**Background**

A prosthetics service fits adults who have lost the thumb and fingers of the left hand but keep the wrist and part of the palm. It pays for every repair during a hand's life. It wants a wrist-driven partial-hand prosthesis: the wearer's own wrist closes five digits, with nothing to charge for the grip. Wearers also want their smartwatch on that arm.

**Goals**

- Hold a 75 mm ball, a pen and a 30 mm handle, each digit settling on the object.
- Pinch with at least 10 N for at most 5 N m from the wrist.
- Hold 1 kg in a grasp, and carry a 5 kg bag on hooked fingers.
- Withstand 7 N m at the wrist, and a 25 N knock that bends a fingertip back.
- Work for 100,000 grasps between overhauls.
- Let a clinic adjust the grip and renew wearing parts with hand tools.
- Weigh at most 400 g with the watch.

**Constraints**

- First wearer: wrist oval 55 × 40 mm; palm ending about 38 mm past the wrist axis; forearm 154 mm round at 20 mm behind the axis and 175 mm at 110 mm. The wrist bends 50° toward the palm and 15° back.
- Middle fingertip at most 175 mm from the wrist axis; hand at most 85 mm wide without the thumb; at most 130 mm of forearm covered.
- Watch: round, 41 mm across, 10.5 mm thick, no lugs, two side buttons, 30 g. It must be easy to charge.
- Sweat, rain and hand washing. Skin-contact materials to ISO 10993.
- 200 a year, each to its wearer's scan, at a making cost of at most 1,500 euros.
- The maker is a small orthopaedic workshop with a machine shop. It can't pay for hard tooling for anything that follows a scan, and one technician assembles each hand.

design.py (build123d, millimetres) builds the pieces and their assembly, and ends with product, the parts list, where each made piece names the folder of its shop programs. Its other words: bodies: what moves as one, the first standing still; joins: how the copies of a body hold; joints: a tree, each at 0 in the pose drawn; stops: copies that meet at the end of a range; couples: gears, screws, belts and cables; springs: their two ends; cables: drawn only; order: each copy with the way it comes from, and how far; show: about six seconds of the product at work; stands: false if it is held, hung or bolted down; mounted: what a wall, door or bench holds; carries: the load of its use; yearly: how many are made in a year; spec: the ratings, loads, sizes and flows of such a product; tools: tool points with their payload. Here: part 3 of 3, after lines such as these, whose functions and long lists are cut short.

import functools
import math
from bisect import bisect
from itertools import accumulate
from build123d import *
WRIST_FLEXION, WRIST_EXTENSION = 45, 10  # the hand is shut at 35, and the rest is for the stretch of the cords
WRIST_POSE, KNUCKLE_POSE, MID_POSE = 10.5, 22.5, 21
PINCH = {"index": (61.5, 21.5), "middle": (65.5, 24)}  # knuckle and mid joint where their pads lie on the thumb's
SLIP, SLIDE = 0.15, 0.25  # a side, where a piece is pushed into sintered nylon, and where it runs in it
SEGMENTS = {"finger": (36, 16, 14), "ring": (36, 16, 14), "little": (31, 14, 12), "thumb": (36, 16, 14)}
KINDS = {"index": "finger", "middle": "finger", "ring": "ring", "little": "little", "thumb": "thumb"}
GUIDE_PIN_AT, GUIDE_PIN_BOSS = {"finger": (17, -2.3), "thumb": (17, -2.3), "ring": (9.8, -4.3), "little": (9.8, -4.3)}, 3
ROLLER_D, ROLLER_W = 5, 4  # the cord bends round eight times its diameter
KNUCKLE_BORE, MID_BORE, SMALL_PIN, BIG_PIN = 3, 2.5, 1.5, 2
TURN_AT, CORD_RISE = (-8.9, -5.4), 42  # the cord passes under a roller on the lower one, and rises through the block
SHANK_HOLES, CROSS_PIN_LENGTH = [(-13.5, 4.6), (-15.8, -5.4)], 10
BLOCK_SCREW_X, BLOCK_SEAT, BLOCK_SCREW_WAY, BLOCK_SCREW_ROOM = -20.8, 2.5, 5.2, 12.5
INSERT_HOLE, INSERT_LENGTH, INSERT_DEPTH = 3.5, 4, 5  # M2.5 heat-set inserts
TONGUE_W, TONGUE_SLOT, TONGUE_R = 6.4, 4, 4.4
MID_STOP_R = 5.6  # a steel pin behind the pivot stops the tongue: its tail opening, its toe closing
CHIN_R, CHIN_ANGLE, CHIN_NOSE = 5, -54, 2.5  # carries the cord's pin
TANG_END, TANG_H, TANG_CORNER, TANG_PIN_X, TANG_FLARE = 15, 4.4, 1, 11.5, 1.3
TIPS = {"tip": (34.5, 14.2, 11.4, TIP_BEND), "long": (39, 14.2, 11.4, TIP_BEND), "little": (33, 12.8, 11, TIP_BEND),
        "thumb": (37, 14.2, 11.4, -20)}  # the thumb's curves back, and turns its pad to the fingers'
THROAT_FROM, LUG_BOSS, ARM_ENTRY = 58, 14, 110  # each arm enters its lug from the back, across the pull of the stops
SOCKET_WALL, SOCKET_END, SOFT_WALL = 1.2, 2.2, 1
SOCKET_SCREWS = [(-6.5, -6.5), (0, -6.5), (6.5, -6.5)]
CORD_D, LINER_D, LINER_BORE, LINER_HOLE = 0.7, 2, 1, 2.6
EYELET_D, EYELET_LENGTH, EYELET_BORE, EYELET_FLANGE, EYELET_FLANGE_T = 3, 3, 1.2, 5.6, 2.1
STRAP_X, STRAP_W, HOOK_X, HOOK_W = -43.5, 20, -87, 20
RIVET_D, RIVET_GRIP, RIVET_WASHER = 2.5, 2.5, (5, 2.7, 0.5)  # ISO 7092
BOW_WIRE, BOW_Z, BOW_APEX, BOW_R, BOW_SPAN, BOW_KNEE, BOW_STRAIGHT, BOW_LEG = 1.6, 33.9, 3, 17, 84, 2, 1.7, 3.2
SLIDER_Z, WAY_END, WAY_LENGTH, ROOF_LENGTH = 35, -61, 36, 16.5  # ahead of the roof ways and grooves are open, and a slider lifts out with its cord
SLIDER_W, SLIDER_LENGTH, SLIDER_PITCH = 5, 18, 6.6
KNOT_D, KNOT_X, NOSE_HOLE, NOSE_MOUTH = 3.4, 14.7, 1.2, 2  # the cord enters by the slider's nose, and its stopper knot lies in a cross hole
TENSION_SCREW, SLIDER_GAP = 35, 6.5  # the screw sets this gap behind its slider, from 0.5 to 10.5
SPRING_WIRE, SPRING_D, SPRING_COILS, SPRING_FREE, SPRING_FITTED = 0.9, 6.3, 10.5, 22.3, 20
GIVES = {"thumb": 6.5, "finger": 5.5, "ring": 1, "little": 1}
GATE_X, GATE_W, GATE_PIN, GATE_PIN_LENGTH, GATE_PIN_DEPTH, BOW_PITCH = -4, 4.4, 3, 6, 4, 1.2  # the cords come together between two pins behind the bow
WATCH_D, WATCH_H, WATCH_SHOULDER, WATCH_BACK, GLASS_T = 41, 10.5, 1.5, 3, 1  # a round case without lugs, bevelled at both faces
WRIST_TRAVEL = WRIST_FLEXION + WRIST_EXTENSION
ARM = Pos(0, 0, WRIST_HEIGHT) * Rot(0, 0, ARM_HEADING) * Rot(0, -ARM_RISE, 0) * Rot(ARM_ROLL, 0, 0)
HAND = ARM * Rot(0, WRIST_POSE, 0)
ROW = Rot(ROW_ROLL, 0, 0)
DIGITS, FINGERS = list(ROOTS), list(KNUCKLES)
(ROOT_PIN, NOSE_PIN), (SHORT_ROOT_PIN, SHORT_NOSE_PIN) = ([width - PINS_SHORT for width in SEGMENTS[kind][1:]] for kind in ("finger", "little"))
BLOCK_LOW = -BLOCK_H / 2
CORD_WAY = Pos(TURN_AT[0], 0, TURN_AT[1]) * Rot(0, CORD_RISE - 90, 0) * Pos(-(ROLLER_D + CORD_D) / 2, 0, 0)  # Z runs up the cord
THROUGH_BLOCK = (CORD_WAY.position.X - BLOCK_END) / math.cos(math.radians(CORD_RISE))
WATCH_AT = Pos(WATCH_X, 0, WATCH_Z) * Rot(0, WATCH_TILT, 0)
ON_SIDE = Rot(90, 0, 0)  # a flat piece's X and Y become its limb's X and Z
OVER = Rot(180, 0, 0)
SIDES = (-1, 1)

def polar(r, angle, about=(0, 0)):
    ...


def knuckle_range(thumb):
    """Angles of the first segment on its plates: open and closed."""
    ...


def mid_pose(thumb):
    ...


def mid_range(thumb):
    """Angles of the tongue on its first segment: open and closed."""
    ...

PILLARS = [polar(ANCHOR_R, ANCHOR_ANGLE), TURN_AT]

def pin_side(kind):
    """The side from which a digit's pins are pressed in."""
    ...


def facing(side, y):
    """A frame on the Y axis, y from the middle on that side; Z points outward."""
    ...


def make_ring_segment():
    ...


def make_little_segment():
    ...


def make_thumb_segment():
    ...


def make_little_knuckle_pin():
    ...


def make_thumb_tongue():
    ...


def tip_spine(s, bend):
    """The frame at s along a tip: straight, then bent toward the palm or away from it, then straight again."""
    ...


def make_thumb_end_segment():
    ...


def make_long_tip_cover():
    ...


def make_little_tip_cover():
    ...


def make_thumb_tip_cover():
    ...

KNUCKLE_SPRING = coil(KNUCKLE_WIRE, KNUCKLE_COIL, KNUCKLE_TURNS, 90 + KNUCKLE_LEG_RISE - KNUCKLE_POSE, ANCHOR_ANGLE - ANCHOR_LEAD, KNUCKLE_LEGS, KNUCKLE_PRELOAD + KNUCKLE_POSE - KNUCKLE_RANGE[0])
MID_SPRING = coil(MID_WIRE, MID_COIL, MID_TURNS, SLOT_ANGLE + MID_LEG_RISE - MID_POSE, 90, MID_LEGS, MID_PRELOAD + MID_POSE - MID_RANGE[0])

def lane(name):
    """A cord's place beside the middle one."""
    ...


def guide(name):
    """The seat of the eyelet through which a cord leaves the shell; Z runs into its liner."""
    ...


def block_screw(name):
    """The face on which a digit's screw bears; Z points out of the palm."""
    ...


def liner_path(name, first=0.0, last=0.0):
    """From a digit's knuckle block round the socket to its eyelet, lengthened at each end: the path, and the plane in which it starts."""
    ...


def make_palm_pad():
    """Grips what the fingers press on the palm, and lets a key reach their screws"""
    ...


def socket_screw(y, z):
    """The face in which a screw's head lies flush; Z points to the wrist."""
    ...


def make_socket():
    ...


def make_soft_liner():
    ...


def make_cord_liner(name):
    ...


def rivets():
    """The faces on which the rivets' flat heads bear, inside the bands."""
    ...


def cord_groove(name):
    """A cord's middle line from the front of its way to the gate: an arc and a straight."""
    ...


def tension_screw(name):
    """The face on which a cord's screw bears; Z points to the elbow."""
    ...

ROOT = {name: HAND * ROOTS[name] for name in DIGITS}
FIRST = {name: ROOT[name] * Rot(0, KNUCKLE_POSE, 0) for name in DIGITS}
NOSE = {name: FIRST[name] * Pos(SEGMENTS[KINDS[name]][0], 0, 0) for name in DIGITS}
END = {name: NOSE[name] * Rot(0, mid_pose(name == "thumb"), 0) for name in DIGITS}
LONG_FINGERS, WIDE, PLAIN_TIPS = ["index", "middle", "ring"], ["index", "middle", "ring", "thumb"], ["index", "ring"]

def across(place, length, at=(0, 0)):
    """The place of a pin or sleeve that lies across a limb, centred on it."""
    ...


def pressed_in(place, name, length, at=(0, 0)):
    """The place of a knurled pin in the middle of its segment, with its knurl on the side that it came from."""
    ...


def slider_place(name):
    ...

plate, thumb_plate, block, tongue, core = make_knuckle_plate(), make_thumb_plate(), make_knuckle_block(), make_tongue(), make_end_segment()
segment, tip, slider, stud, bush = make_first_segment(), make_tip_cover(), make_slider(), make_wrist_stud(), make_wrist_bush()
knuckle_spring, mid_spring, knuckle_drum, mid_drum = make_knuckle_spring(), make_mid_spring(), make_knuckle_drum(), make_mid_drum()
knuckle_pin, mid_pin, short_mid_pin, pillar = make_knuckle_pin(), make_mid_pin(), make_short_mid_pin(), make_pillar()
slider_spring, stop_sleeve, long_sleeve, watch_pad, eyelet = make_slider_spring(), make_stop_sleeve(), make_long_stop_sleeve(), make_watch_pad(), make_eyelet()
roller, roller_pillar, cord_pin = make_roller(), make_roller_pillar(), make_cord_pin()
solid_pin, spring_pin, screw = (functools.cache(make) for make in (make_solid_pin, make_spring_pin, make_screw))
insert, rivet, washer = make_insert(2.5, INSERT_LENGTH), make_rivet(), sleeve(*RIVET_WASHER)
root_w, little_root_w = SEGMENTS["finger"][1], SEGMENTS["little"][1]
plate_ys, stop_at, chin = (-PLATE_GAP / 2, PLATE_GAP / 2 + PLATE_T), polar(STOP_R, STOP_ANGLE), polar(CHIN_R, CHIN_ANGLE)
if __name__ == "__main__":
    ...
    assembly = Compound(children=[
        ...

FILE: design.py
        HAND * ROW * make_palm_pad(),  # Palm pad-1
        HAND * make_socket(),  # Socket-1
        HAND * make_soft_liner(),  # Soft liner-1
        *[HAND * socket_screw(y, z) * screw(2.5, 6, "sunk") for y, z in SOCKET_SCREWS],  # Socket screw
        *[ROOT[name] * Pos(BLOCK_SCREW_X, 0, BLOCK_LOW) * OVER * insert for name in DIGITS],  # Insert
        *[HAND * socket_screw(y, z) * Pos(0, 0, -SOCKET_END) * insert for y, z in SOCKET_SCREWS],  # Insert
        HAND * make_cord_liner("index"),  # Index cord liner-1
        HAND * make_cord_liner("middle"),  # Middle cord liner-1
        HAND * make_cord_liner("ring"),  # Ring cord liner-1
        HAND * make_cord_liner("little"),  # Little cord liner-1
        HAND * make_cord_liner("thumb"),  # Thumb cord liner-1
        *[HAND * guide(name) * eyelet for name in DIGITS],  # Eyelet
        *[ROOT[name] * block for name in DIGITS],  # Knuckle block
        *[HAND * block_screw(name) * screw(2.5, 6, "cap") for name in DIGITS],  # Block screw
        *[ROOT[name] * Pos(0, y, 0) * ON_SIDE * plate for name in FINGERS for y in plate_ys],  # Knuckle plate
        *[ROOT["thumb"] * Pos(0, y, 0) * ON_SIDE * thumb_plate for y in plate_ys],  # Thumb plate
        *[across(ROOT[name], CROSS_PIN_LENGTH, at) * spring_pin(BIG_PIN, CROSS_PIN_LENGTH) for name in DIGITS for at in SHANK_HOLES],  # Cross pin
        *[across(END[name], CROSS_PIN_LENGTH, (TANG_PIN_X, 0)) * spring_pin(SMALL_PIN, CROSS_PIN_LENGTH) for name in DIGITS],  # Tang pin
        *[across(ROOT[name], 0, PILLARS[0]) * pillar for name in DIGITS],  # Pillar
        *[across(ROOT[name], 0, TURN_AT) * roller_pillar for name in DIGITS],  # Roller pillar
        *[across(place[name], ROLLER_W, at) * roller for name in DIGITS for place, at in ((ROOT, TURN_AT), (FIRST, GUIDE_PIN_AT[KINDS[name]]))],  # Roller
        *[ROOT[name] * ON_SIDE * knuckle_spring for name in DIGITS],  # Knuckle spring

        *[across(ROOT[name], 0) * knuckle_drum for name in DIGITS],  # Knuckle drum
        *[FIRST[name] * segment for name in PINCH],  # First segment
        FIRST["ring"] * make_ring_segment(),  # Ring segment-1
        FIRST["little"] * make_little_segment(),  # Little segment-1
        FIRST["thumb"] * make_thumb_segment(),  # Thumb segment-1
        *[pressed_in(FIRST, name, ROOT_PIN) * knuckle_pin for name in WIDE],  # Knuckle pin
        pressed_in(FIRST, "little", SHORT_ROOT_PIN) * make_little_knuckle_pin(),  # Little knuckle pin-1
        *[across(FIRST[name], root_w, stop_at) * spring_pin(BIG_PIN, root_w) for name in WIDE],  # Stop pin
        across(FIRST["little"], little_root_w, stop_at) * spring_pin(BIG_PIN, little_root_w),  # Little stop pin-1
        *[pressed_in(FIRST, name, SHORT_NOSE_PIN, GUIDE_PIN_AT[KINDS[name]]) * short_mid_pin for name in DIGITS],  # Guide pin
        *[pressed_in(NOSE, name, SHORT_NOSE_PIN, (-MID_STOP_R, 0)) * short_mid_pin for name in DIGITS],  # Mid stop pin
        *[pressed_in(NOSE, name, NOSE_PIN) * mid_pin for name in LONG_FINGERS],  # Mid pin
        *[pressed_in(NOSE, name, SHORT_NOSE_PIN) * short_mid_pin for name in ("little", "thumb")],  # Short mid pin
        *[NOSE[name] * ON_SIDE * mid_spring for name in DIGITS],  # Mid spring
        *[END[name] * facing(1, -TONGUE_W / 2) * mid_drum for name in DIGITS],  # Mid drum
        *[END[name] * ON_SIDE * tongue for name in FINGERS],  # Tongue
        END["thumb"] * ON_SIDE * make_thumb_tongue(),  # Thumb tongue-1
        *[END[name] * Pos(chin[0], 0, chin[1]) * facing(1, -TONGUE_W / 2) * cord_pin for name in DIGITS],  # Cord pin
        *[END[name] * core for name in FINGERS],  # End segment
        END["thumb"] * make_thumb_end_segment(),  # Thumb end segment-1
        *[END[name] * tip for name in PLAIN_TIPS],  # Tip cover
        END["middle"] * make_long_tip_cover(),  # Long tip cover-1
        END["little"] * make_little_tip_cover(),  # Little tip cover-1
        END["thumb"] * make_thumb_tip_cover(),  # Thumb tip cover-1
    ])


# ======== The product: pieces

PAINT, STEEL = "#0c2f3a paint", "stainless steel"
MADE = [
    (("Hand shell", "Cuff", "Cuff cover", "First segment", "Ring segment", "Little segment", "Thumb segment"), "PA12", PAINT),
    (("Socket", "Saddle", "Knuckle block", "End segment", "Thumb end segment"), "PA12", "black plastic"),
    (("Tip cover", "Long tip cover", "Little tip cover", "Thumb tip cover"), "silicone", "#26292c rubber"),
    (("Soft liner",), "silicone", "#b9714f rubber"),
    (("Palm pad",), "silicone", "black rubber"),
    (("Bow", "Slider spring", "Stop sleeve", "Long stop sleeve", "Thumb stop sleeve"), "stainless steel 304", STEEL),
    (("Tongue", "Thumb tongue", "Wrist stud", "Pillar", "Roller pillar", "Knuckle pin", "Little knuckle pin", "Mid pin", "Short mid pin", "Cord pin"), "stainless steel 303", STEEL),
    (("Knuckle plate", "Thumb plate", "Knuckle spring", "Mid spring", "End plate", "Keeper"), "stainless spring steel 301", STEEL),
    (("Knuckle drum", "Wrist bush"), "acetal (POM)", "black plastic"),
    (("Mid drum", "Roller"), "phosphor bronze", "bronze"),
    (("Slider",), "aluminium 6061-T6", "black anodised aluminium"),
    (("Knob",), "aluminium 6061-T6", PAINT),
    (("Front band", "Rear band", "Buckle chape", "Buckle strap", "Closing flap"), "fabric", "black fabric"),
    (("Hook patch",), "fabric", "#3c4044 fabric"),
    (("Front pad", "Rear pad", "Watch pad"), "foam", "black foam")]
# Wrist, block and socket screws go in with a removable threadlocker; the knob's stud has a dried, reusable one.
FASTENERS = {"Wrist screw": "ISO7380 M3x6", "Block screw": "ISO4762 M2.5x6", "Socket screw": "ISO10642 M2.5x6", "Gate pin": f"ISO2338 {GATE_PIN}x{GATE_PIN_LENGTH}"}
SPRING_PINS = {"Stop pin": (8748, BIG_PIN, SEGMENTS["finger"][1]), "Little stop pin": (8748, BIG_PIN, SEGMENTS["little"][1]),
               "Cross pin": (8750, BIG_PIN, CROSS_PIN_LENGTH), "Tang pin": (8750, SMALL_PIN, CROSS_PIN_LENGTH)}
WATCH = f"round smartwatch {WATCH_D} mm, lugless case without its strap, sealed, with its own cell"
PIECES = {
    **{name: {"folder": name.lower().replace(" ", "_"), "material": material, "finish": finish} for names, material, finish in MADE for name in names},
    **{name: {"bought": size, "finish": STEEL} for name, size in FASTENERS.items()},
    **{name: {"bought": f"coiled spring pin ISO {iso}, {d} x {length}", "material": "stainless spring steel 301", "finish": STEEL} for name, (iso, d, length) in SPRING_PINS.items()},
    **{name: {"folder": "short_mid_pin", "material": "stainless steel 303", "finish": STEEL} for name in ("Guide pin", "Mid stop pin")},
    **{f"{name.capitalize()} cord liner": {"bought": f"PTFE tube {LINER_D} x {LINER_BORE}", "material": "PTFE", "finish": "white plastic"} for name in DIGITS},
    "Tension screw": {"bought": f"socket cap screw M3 x {TENSION_SCREW} to ISO 4762, self-locking with a nylon patch to DIN 267-28", "material": "stainless steel 304", "finish": STEEL,
                      "threads": [{"male": True, "d": 3, "pitch": 0.5, "from": [0, 0, 0], "to": [0, 0, -TENSION_SCREW]}]},
    "Eyelet": {"bought": f"flanged ceramic thread-guide eyelet {EYELET_D} x {EYELET_BORE}, polished", "finish": "black plastic", "grams": 0.1},
    "Rivet": {"bought": f"flat-head belt rivet {RIVET_D} x 4", "material": "stainless steel 304", "finish": STEEL, "set": True},
    "Rivet washer": {"bought": f"small plain washer to ISO 7092, {RIVET_WASHER[1]} x {RIVET_WASHER[0]} x {RIVET_WASHER[2]}", "material": "stainless steel 304", "finish": STEEL},
    "Insert": {"bought": f"INSERT M2.5x{INSERT_LENGTH}"},
    "Knob insert": {"bought": "INSERT M3x3"},
    "Buckle": {"bought": f"roller buckle for {STRAP_W} mm webbing", "material": "stainless steel 304", "finish": STEEL},
    "Watch case": {"bought": WATCH, "finish": "black plastic", "grams": 27},
    "Watch glass": {"bought": WATCH, "finish": "#a9ccd2 plastic", "grams": 3}}

OWN = {  # where a digit has another piece in place of the common one
    "Stop sleeve": {"ring": "Long stop sleeve-1", "little": "Long stop sleeve-2", "thumb": "Thumb stop sleeve-1"},
    "First segment": {"ring": "Ring segment-1", "little": "Little segment-1", "thumb": "Thumb segment-1"},
    "Tongue": {"thumb": "Thumb tongue-1"},
    "End segment": {"thumb": "Thumb end segment-1"},
    "Tip cover": {"middle": "Long tip cover-1", "little": "Little tip cover-1", "thumb": "Thumb tip cover-1"},
    "Knuckle pin": {"little": "Little knuckle pin-1"},
    "Stop pin": {"little": "Little stop pin-1"},
    "Mid pin": {"little": "Short mid pin-1", "thumb": "Short mid pin-2"},
    "Cord liner": {name: f"{name.capitalize()} cord liner-1" for name in DIGITS}}


def copy(piece, name):
    """The copy of a piece that belongs to a digit."""
    own = OWN.get(piece, {})
    return own.get(name) or f"{piece}-{[digit for digit in DIGITS if digit not in own].index(name) + 1}"


def copies(name, *pieces):
    return [copy(piece, name) for piece in pieces]


def numbered(piece, count, after=0):
    return [f"{piece}-{after + k + 1}" for k in range(count)]


def plates(name):
    return numbered("Thumb plate", 2) if name == "thumb" else pair("Knuckle plate", name)


def pair(piece, name):
    """The two copies of a piece that each digit has."""
    return numbered(piece, 2, 2 * DIGITS.index(name))


def point(place, *at):
    return [round(v, 3) for v in (place * Pos(*at) if at else place).position]


def way(place, *direction):
    return [round(v, 5) for v in ((place * Pos(*direction)).position - place.position).normalized()]


# ======== The product: bodies, joints and cords

SOCKET_INSERTS, SOCKET_FIXINGS = numbered("Insert", len(SOCKET_SCREWS), len(DIGITS)), numbered("Socket screw", len(SOCKET_SCREWS))
OPEN, SHUT = -WRIST_EXTENSION - WRIST_POSE, WRIST_FLEXION - WRIST_POSE
BODIES = {"cuff": ["Cuff-1"], "hand": ["Hand shell-1", "Palm pad-1", "Socket-1", "Soft liner-1", *SOCKET_INSERTS, *SOCKET_FIXINGS,
                                       *numbered("Wrist stud", 2), *numbered("Wrist screw", 2)]}
JOINS = [["Palm pad-1", "Hand shell-1", "snap"], ["Soft liner-1", "Socket-1", "snap"], *([insert, "Hand shell-1", "press"] for insert in SOCKET_INSERTS),
         ["Bow-1", "Cuff-1", "glue"], *([bush, "Cuff-1", "press"] for bush in numbered("Wrist bush", 2)),
         *([piece, "Cuff-1", "press"] for piece in ("Knob insert-1", *numbered("Gate pin", 2))),
         ["Watch glass-1", "Watch case-1", "glue"], ["Watch case-1", "Cuff cover-1", "snap"], *([pad, "Cuff-1", "glue"] for pad in numbered("Watch pad", 2)),
         *([f"Rivet-{k}", f"Rivet washer-{k}", "stake"] for k in range(1, len(rivets()) + 1)),
         ["Saddle-1", "Front band-1", "glue"], ["Front pad-1", "Saddle-1", "glue"], ["Front pad-1", "Front band-1", "glue"],
         ["Buckle chape-1", "Front band-1", "sew"], ["Buckle strap-1", "Front band-1", "sew"],
         ["Rear pad-1", "Rear band-1", "glue"], ["Hook patch-1", "Rear band-1", "sew"], ["Closing flap-1", "Rear band-1", "sew"]]
# The wearer's own wrist, inside the socket, moves this hinge and holds it in mid-stroke; taken off, the hand springs open
JOINTS = [{"name": "wrist", "type": "hinge", "on": "cuff", "moves": "hand", "at": point(ARM), "axis": way(ARM, 0, 1, 0), "range": [OPEN, SHUT], "holds_by": "posed"}]
# At 7 N m of extension the horns bear on the buttresses with 12 MPa. In flexion the cords take the load before the heels meet.
STOPS = [{"joint": "wrist", "at": end, "between": ["Hand shell-1", "Cuff-1"]} for end in (OPEN, SHUT)]
COUPLES, SPRINGS = [], []

# The empty hand, by the wrist's flexion and the cord that it has drawn:
#   20 degrees, 8.4 mm: the thumb is on its stops.  22 degrees, 10.3 mm: the pads of index and middle finger lie on the thumb's.
#   34 degrees, 15.5 mm: ring and little finger lie on the cushion.  35 degrees, 2.5 N m: the other three sleeves land, with 8 N in the pinch; 4.7 N m make it 13 N.
# With a pen or a handle in the palm, the sleeves of ring and little finger land first, at 33 or 28 degrees, and these two take the wrist's effort.
for name in DIGITS:
    first, end, pull, thumb = f"{name} first", f"{name} end", f"{name} slider", name == "thumb"
    block, segment, tongue, core = copies(name, "Knuckle block", "First segment", "Tongue", "End segment")
    segment_pins, block_pins, tang_pin = copies(name, "Knuckle pin", "Stop pin", "Guide pin", "Mid pin", "Mid stop pin"), pair("Cross pin", name), copy("Tang pin", name)
    slider, screw, stop_sleeve = copies(name, "Slider", "Tension screw", "Stop sleeve")
    pillars, rollers, give = copies(name, "Pillar", "Roller pillar"), pair("Roller", name), GIVES[KINDS[name]]
    BODIES["hand"] += [block, *plates(name), *block_pins, *pillars, rollers[0], *copies(name, "Insert", "Block screw", "Knuckle drum", "Knuckle spring", "Cord liner", "Eyelet")]
    BODIES[first] = [segment, *segment_pins, rollers[1], copy("Mid spring", name)]
    BODIES[end] = [tongue, core, tang_pin, *copies(name, "Mid drum", "Cord pin", "Tip cover")]
    BODIES[pull] = [slider, screw, stop_sleeve]
    JOINS += [*([piece, block, "press"] for piece in (copy("Insert", name), *block_pins)), *([pin, segment, "press"] for pin in segment_pins),
              *([spacer, plate, "press"] for spacer in (copy("Knuckle drum", name), *pillars) for plate in plates(name)),
              *([piece, tongue, "press"] for piece in copies(name, "Cord pin", "Mid drum")), [tang_pin, core, "press"], [copy("Tip cover", name), core, "snap"],
              [stop_sleeve, screw, "glue"], [copy("Eyelet", name), "Hand shell-1", "glue"]]
    for k, (joint, on, moves, place, (opened, closed), pose, stop) in enumerate((
            (f"{name} knuckle", "hand", first, ROOT[name], knuckle_range(thumb), KNUCKLE_POSE, [copy("Stop pin", name), plates(name)[0]]),
            (f"{name} mid", first, end, NOSE[name], mid_range(thumb), mid_pose(thumb), [tongue, copy("Mid stop pin", name)]))):
        JOINTS.append({"name": joint, "type": "hinge", "on": on, "moves": moves, "at": point(place), "axis": way(place, 0, 1, 0), "range": [opened - pose, closed - pose]})
        STOPS += [{"joint": joint, "at": at - pose, "between": stop} for at in (opened, closed)]
        # A cord gives no fixed ratio: this one spreads each digit's closing over the wrist's whole stroke, as far as its open stop allows
        ratio = min((opened - pose) / OPEN, ((PINCH[name][k] if name in PINCH else closed) - pose) / SHUT)
        COUPLES.append({"follows": joint, "drive": "wrist", "ratio": ratio, "cable": True})
    for piece, spring, place, fixed, moving in (("Knuckle spring", KNUCKLE_SPRING, ROOT[name], "hand", first), ("Mid spring", MID_SPRING, NOSE[name], first, end)):
        SPRINGS.append({"copy": copy(piece, name), "from": [fixed, point(place * ON_SIDE, *spring["last"])], "to": [moving, point(place * ON_SIDE, *spring["first"])]})
    head = ARM * tension_screw(name)
    JOINTS.append({"name": pull, "type": "slide", "on": "cuff", "moves": pull, "at": point(ARM * slider_place(name)), "axis": way(ARM, 1, 0, 0), "range": [0, give]})
    STOPS += [{"joint": pull, "at": 0, "between": [screw, "Keeper-1"]}, {"joint": pull, "at": give, "between": [stop_sleeve, "End plate-1"]}]
    SPRINGS.append({"copy": copy("Slider spring", name), "from": ["cuff", point(head, 0, 0, -SPRING_FITTED)], "to": [pull, point(head)]})


def fall(name):
    """A cord's way through a digit: from the pin in its tongue, over the segment's roller, and under the knuckle's."""
    wrap = (80, 105, 130, 150) if name in ("ring", "little") else (80, 100, 120)
    over, under = ([polar((ROLLER_D + CORD_D) / 2, angle, at) for angle in angles]
                   for at, angles in ((GUIDE_PIN_AT[KINDS[name]], wrap), (TURN_AT, (276, 252, 270 - CORD_RISE))))
    runs = ((f"{name} end", END[name], [polar(CHIN_R, CHIN_ANGLE)]), (f"{name} first", FIRST[name], over), ("hand", ROOT[name], under))
    return [[limb, point(place, x, 0, z)] for limb, place, points in runs for x, z in points]


def cord(name):
    """Braided polyethylene, 680 N, pre-stretched. Its ready-spliced eye is hitched round the tongue's pin; its plain end is threaded over the rollers
    and through the liner, and knotted in the slider, where it keeps half that. So a cord is renewed without driving out a pin."""
    liner, y = liner_path(name, last=EYELET_LENGTH)[0], lane(name)
    return {"d": CORD_D, "finish": "black plastic", "through": [
        *fall(name), ["hand", point(ROOT[name] * CORD_WAY, 0, 0, THROUGH_BLOCK / 2)],
        *(["hand", point(HAND, *(liner @ (k / 20))), way(HAND, *(liner % (k / 20)))] for k in range(21)),
        ["hand", point(HAND * guide(name), -CORD_D, 0, -EYELET_FLANGE_T - CORD_D / 4)],
        *(["cuff", point(ARM, x, y * BOW_PITCH, z)] for x, z in (polar((BOW_WIRE + CORD_D) / 2, angle, (BOW_APEX, BOW_Z)) for angle in (25, 85))),
        *(["cuff", point(ARM * Pos(0, 0, SLIDER_Z), *(cord_groove(name) @ share))] for share in (1, 0.4, 0.2, 0)), [f"{name} slider", point(ARM * slider_place(name), 0, 0, KNOT_X)]]}


# ======== The product: order of assembly

AHEAD, BEHIND, BACK, PALM, SIDE = (1, 0, 0), (-1, 0, 0), (0, 0, 1), (0, 0, -1), (0, 1, 0)


def put(pieces, place=None, direction=None, travel=20, **more):
    step = {"put": [pieces] if isinstance(pieces, str) else pieces, **more}
    return step | {"from": way(place, *direction), "travel": travel} if place else step


def group(name, *steps):
    return {"group": name, "steps": list(steps)}


def digit_groups(name):
    """Each digit is built whole before it goes into the shell. Every drum is pressed into the steel with its spring round it, so that the pivot
    pins find a fixed bore. The knuckle spring waits, wound up, with a leg on each side of the upper pillar, and the segment picks up the long one."""
    root, nose, end, (near, far), pins_from = ROOT[name], NOSE[name], END[name], plates(name), (0, pin_side(KINDS[name]), 0)
    knuckle_roller, guide_roller = pair("Roller", name)
    return [
        group(f"{name} tip", put(copy("Tongue", name)), put(copy("Mid spring", name), nose, BEHIND), put(copies(name, "Mid drum", "Cord pin"), end, SIDE, 10),
              put(copy("End segment", name), end, AHEAD), put(copy("Tang pin", name), end, SIDE, 12), put(copy("Tip cover", name), end, AHEAD, 30)),
        group(f"{name} plates", put(near), put(copies(name, "Knuckle drum", "Pillar", "Roller pillar"), root, SIDE, 6),
              put([copy("Knuckle spring", name), knuckle_roller], root, SIDE, 7), put(far, root, SIDE, 6)),
        group(f"{name} segment", put(copy("First segment", name)), put(guide_roller, FIRST[name], BEHIND, 32), put(copy("Guide pin", name), root, pins_from)),
        group(name, put(copy("Knuckle block", name)), put(copy("Insert", name), root, PALM, 8), put(f"@{name} plates", root, AHEAD), put(pair("Cross pin", name), root, SIDE, 12),
              put(f"@{name} segment", FIRST[name], AHEAD, 25), put(copies(name, "Knuckle pin", "Stop pin"), root, pins_from),
              put(f"@{name} tip", FIRST[name], AHEAD), put(copies(name, "Mid pin", "Mid stop pin"), nose, pins_from, 18))]


def digit_steps(name):
    return [put(copy("Cord liner", name), in_place="threaded"), put(copy("Eyelet", name), HAND * guide(name), (0, 0, -1), 8),
            put(f"@{name}", ROOT[name], AHEAD, 30), put(copy("Block screw", name), ROOT[name], PALM, 36)]


def slider_steps(name):
    """The slider is laid into the open front of its way, and pushed back under the roof; its spring is laid in behind the end plate, and its screw goes through both."""
    out = [[round((ROOF_LENGTH - SLIDER_GAP + SLIDE) * v, 3) for v in way(ARM, *AHEAD)], [round(2 * SLIDER_W * v, 3) for v in way(ARM, *BACK)]]
    return [put(copy("Slider", name), path=out), put(copy("Slider spring", name), ARM, BACK, 12),
            group(f"{name} screw", put(copy("Tension screw", name)), put(copy("Stop sleeve", name), ARM, AHEAD, TENSION_SCREW + 1)),
            put(f"@{name} screw", ARM, BEHIND, TENSION_SCREW + 1)]


ORDER = [
    put("Cuff-1"), put("Knob insert-1", ARM, BACK, 6), put("Wrist bush-1", ARM, (0, -1, 0), 8), put("Wrist bush-2", ARM, SIDE, 8), put("Bow-1", ARM, BACK, 10),
    put(numbered("Gate pin", 2), ARM, BACK, 8),
    # The bands are sewn flat with their straps, and bent round as they are riveted on; saddle and pads are glued in after them
    put("Front band-1", in_place="wound"), put("Rear band-1", in_place="wound"),
    put(numbered("Rivet washer", len(rivets())), ARM, BACK, 6), put(numbered("Rivet", len(rivets())), ARM, PALM, 8), put("Saddle-1", path=[[2 * v for v in way(ARM, *PALM)], [-100 * v for v in way(ARM, *AHEAD)]]),
    *(put(f"{piece}-1", in_place="wound") for piece in ("Front pad", "Rear pad", "Hook patch", "Closing flap")),
    put("Buckle-1", ARM, (0, -1, 0)), put("Buckle chape-1", in_place="threaded"), put("Buckle strap-1", in_place="threaded"),
    put("End plate-1", ARM, BACK, 10), *(step for name in DIGITS for step in slider_steps(name)), put("Keeper-1", ARM, BACK, 10), put(numbered("Watch pad", 2), ARM * WATCH_AT, BACK, 10),
    *(step for name in DIGITS for step in digit_groups(name)),
    group("hand", put("Hand shell-1"), put(SOCKET_INSERTS, HAND, BEHIND, 60), *(step for name in DIGITS for step in digit_steps(name)), put("Palm pad-1", HAND * ROW, PALM, 10),
          put("Socket-1", HAND, BEHIND, 55), put(SOCKET_FIXINGS, HAND, BEHIND, 55), put("Soft liner-1", HAND, BEHIND, 55)),
    *(put(f"Wrist stud-{k}", HAND, (0, side, 0), 8) for k, side in enumerate(SIDES, 1)), put("@hand", HAND * Rot(0, -ARM_ENTRY, 0), BEHIND, 40),
    *(put(f"Wrist screw-{k}", HAND, (0, side, 0), 10) for k, side in enumerate(SIDES, 1)),
    # Each cord was hitched into its digit on the bench, and drawn through its liner as the digit went in. Here it is knotted in its slider, and set just taut
    # with the wrist on its extension stop; then the middle finger's is drawn back 0.7 mm, the ring finger's 1.5 and the little finger's 2, which curls their tips
    group("cover", put("Cuff cover-1"), put(["Watch case-1", "Watch glass-1"], ARM * WATCH_AT, PALM, 25)),
    put("@cover", ARM, BACK, 25), put("Knob-1", ARM, BACK, 10)]

GRASP_AT = (92, -12, -57)  # the middle of a ball in the hand
SQUEEZE = SHUT - 13  # the springs of the three digits that pinch give in the wrist's last 13 degrees
GIVEN = {f"{name} slider": GIVES[KINDS[name]] for name in ("thumb", *PINCH)}
KNOCK, KNOCK_AT = 25, 28  # newtons on a tip, so far along it, which bend its digit back against the stops

product = {
    "name": "Wrist-driven partial-hand prosthesis, left",
    "yearly": 200,
    "pieces": PIECES,
    "bodies": BODIES,
    "joins": JOINS,
    "joints": JOINTS,
    "stops": STOPS,
    "couples": COUPLES,
    "springs": SPRINGS,
    # No supply rail, driver or lead: the wearer's wrist is the only drive, and the watch is a sealed unit with its own cell.
    "cables": [cord(name) for name in DIGITS],
    "order": ORDER,
    "stands": False,
    "mounted": ["Cuff-1"],  # strapped to the forearm by its two bands
    "tools": [{"on": "Palm pad-1", "at": point(HAND, *GRASP_AT), "payload_kg": 1}],
    "carries": [{"on": [copy("First segment", name) for name in FINGERS], "newtons": 49}],  # a 5 kg bag on hooked fingers
    "spec": {"grams": 300,
             "work": [{"drive": "wrist", "by": "hand", "out": "index knuckle", "travel": round((PINCH["index"][0] - KNUCKLE_POSE) / SHUT * WRIST_TRAVEL), "newtons": 450}],
             "loads": [{"joint": "wrist", "newton_metres": 7},
                       *({"on": copy("End segment", name), "newtons": KNOCK, "way": way(END[name], *BACK), "at": point(END[name] * tip_spine(KNOCK_AT, TIPS[tip][3]), 0, 0, 1)}
                         for name, tip in (("middle", "long"), ("thumb", "thumb")))]},
    "show": [{"move": {"wrist": OPEN}, "seconds": 1}, {"move": {"wrist": SQUEEZE}, "seconds": 1.2}, {"move": {"wrist": SHUT, **GIVEN}, "seconds": 0.7},
             {"move": {"wrist": SHUT}, "seconds": 0.5}, {"move": {"wrist": SQUEEZE, **dict.fromkeys(GIVEN, 0)}, "seconds": 0.6},
             {"move": {"wrist": OPEN}, "seconds": 1.1}, {"move": {"wrist": 0}, "seconds": 0.9}]}
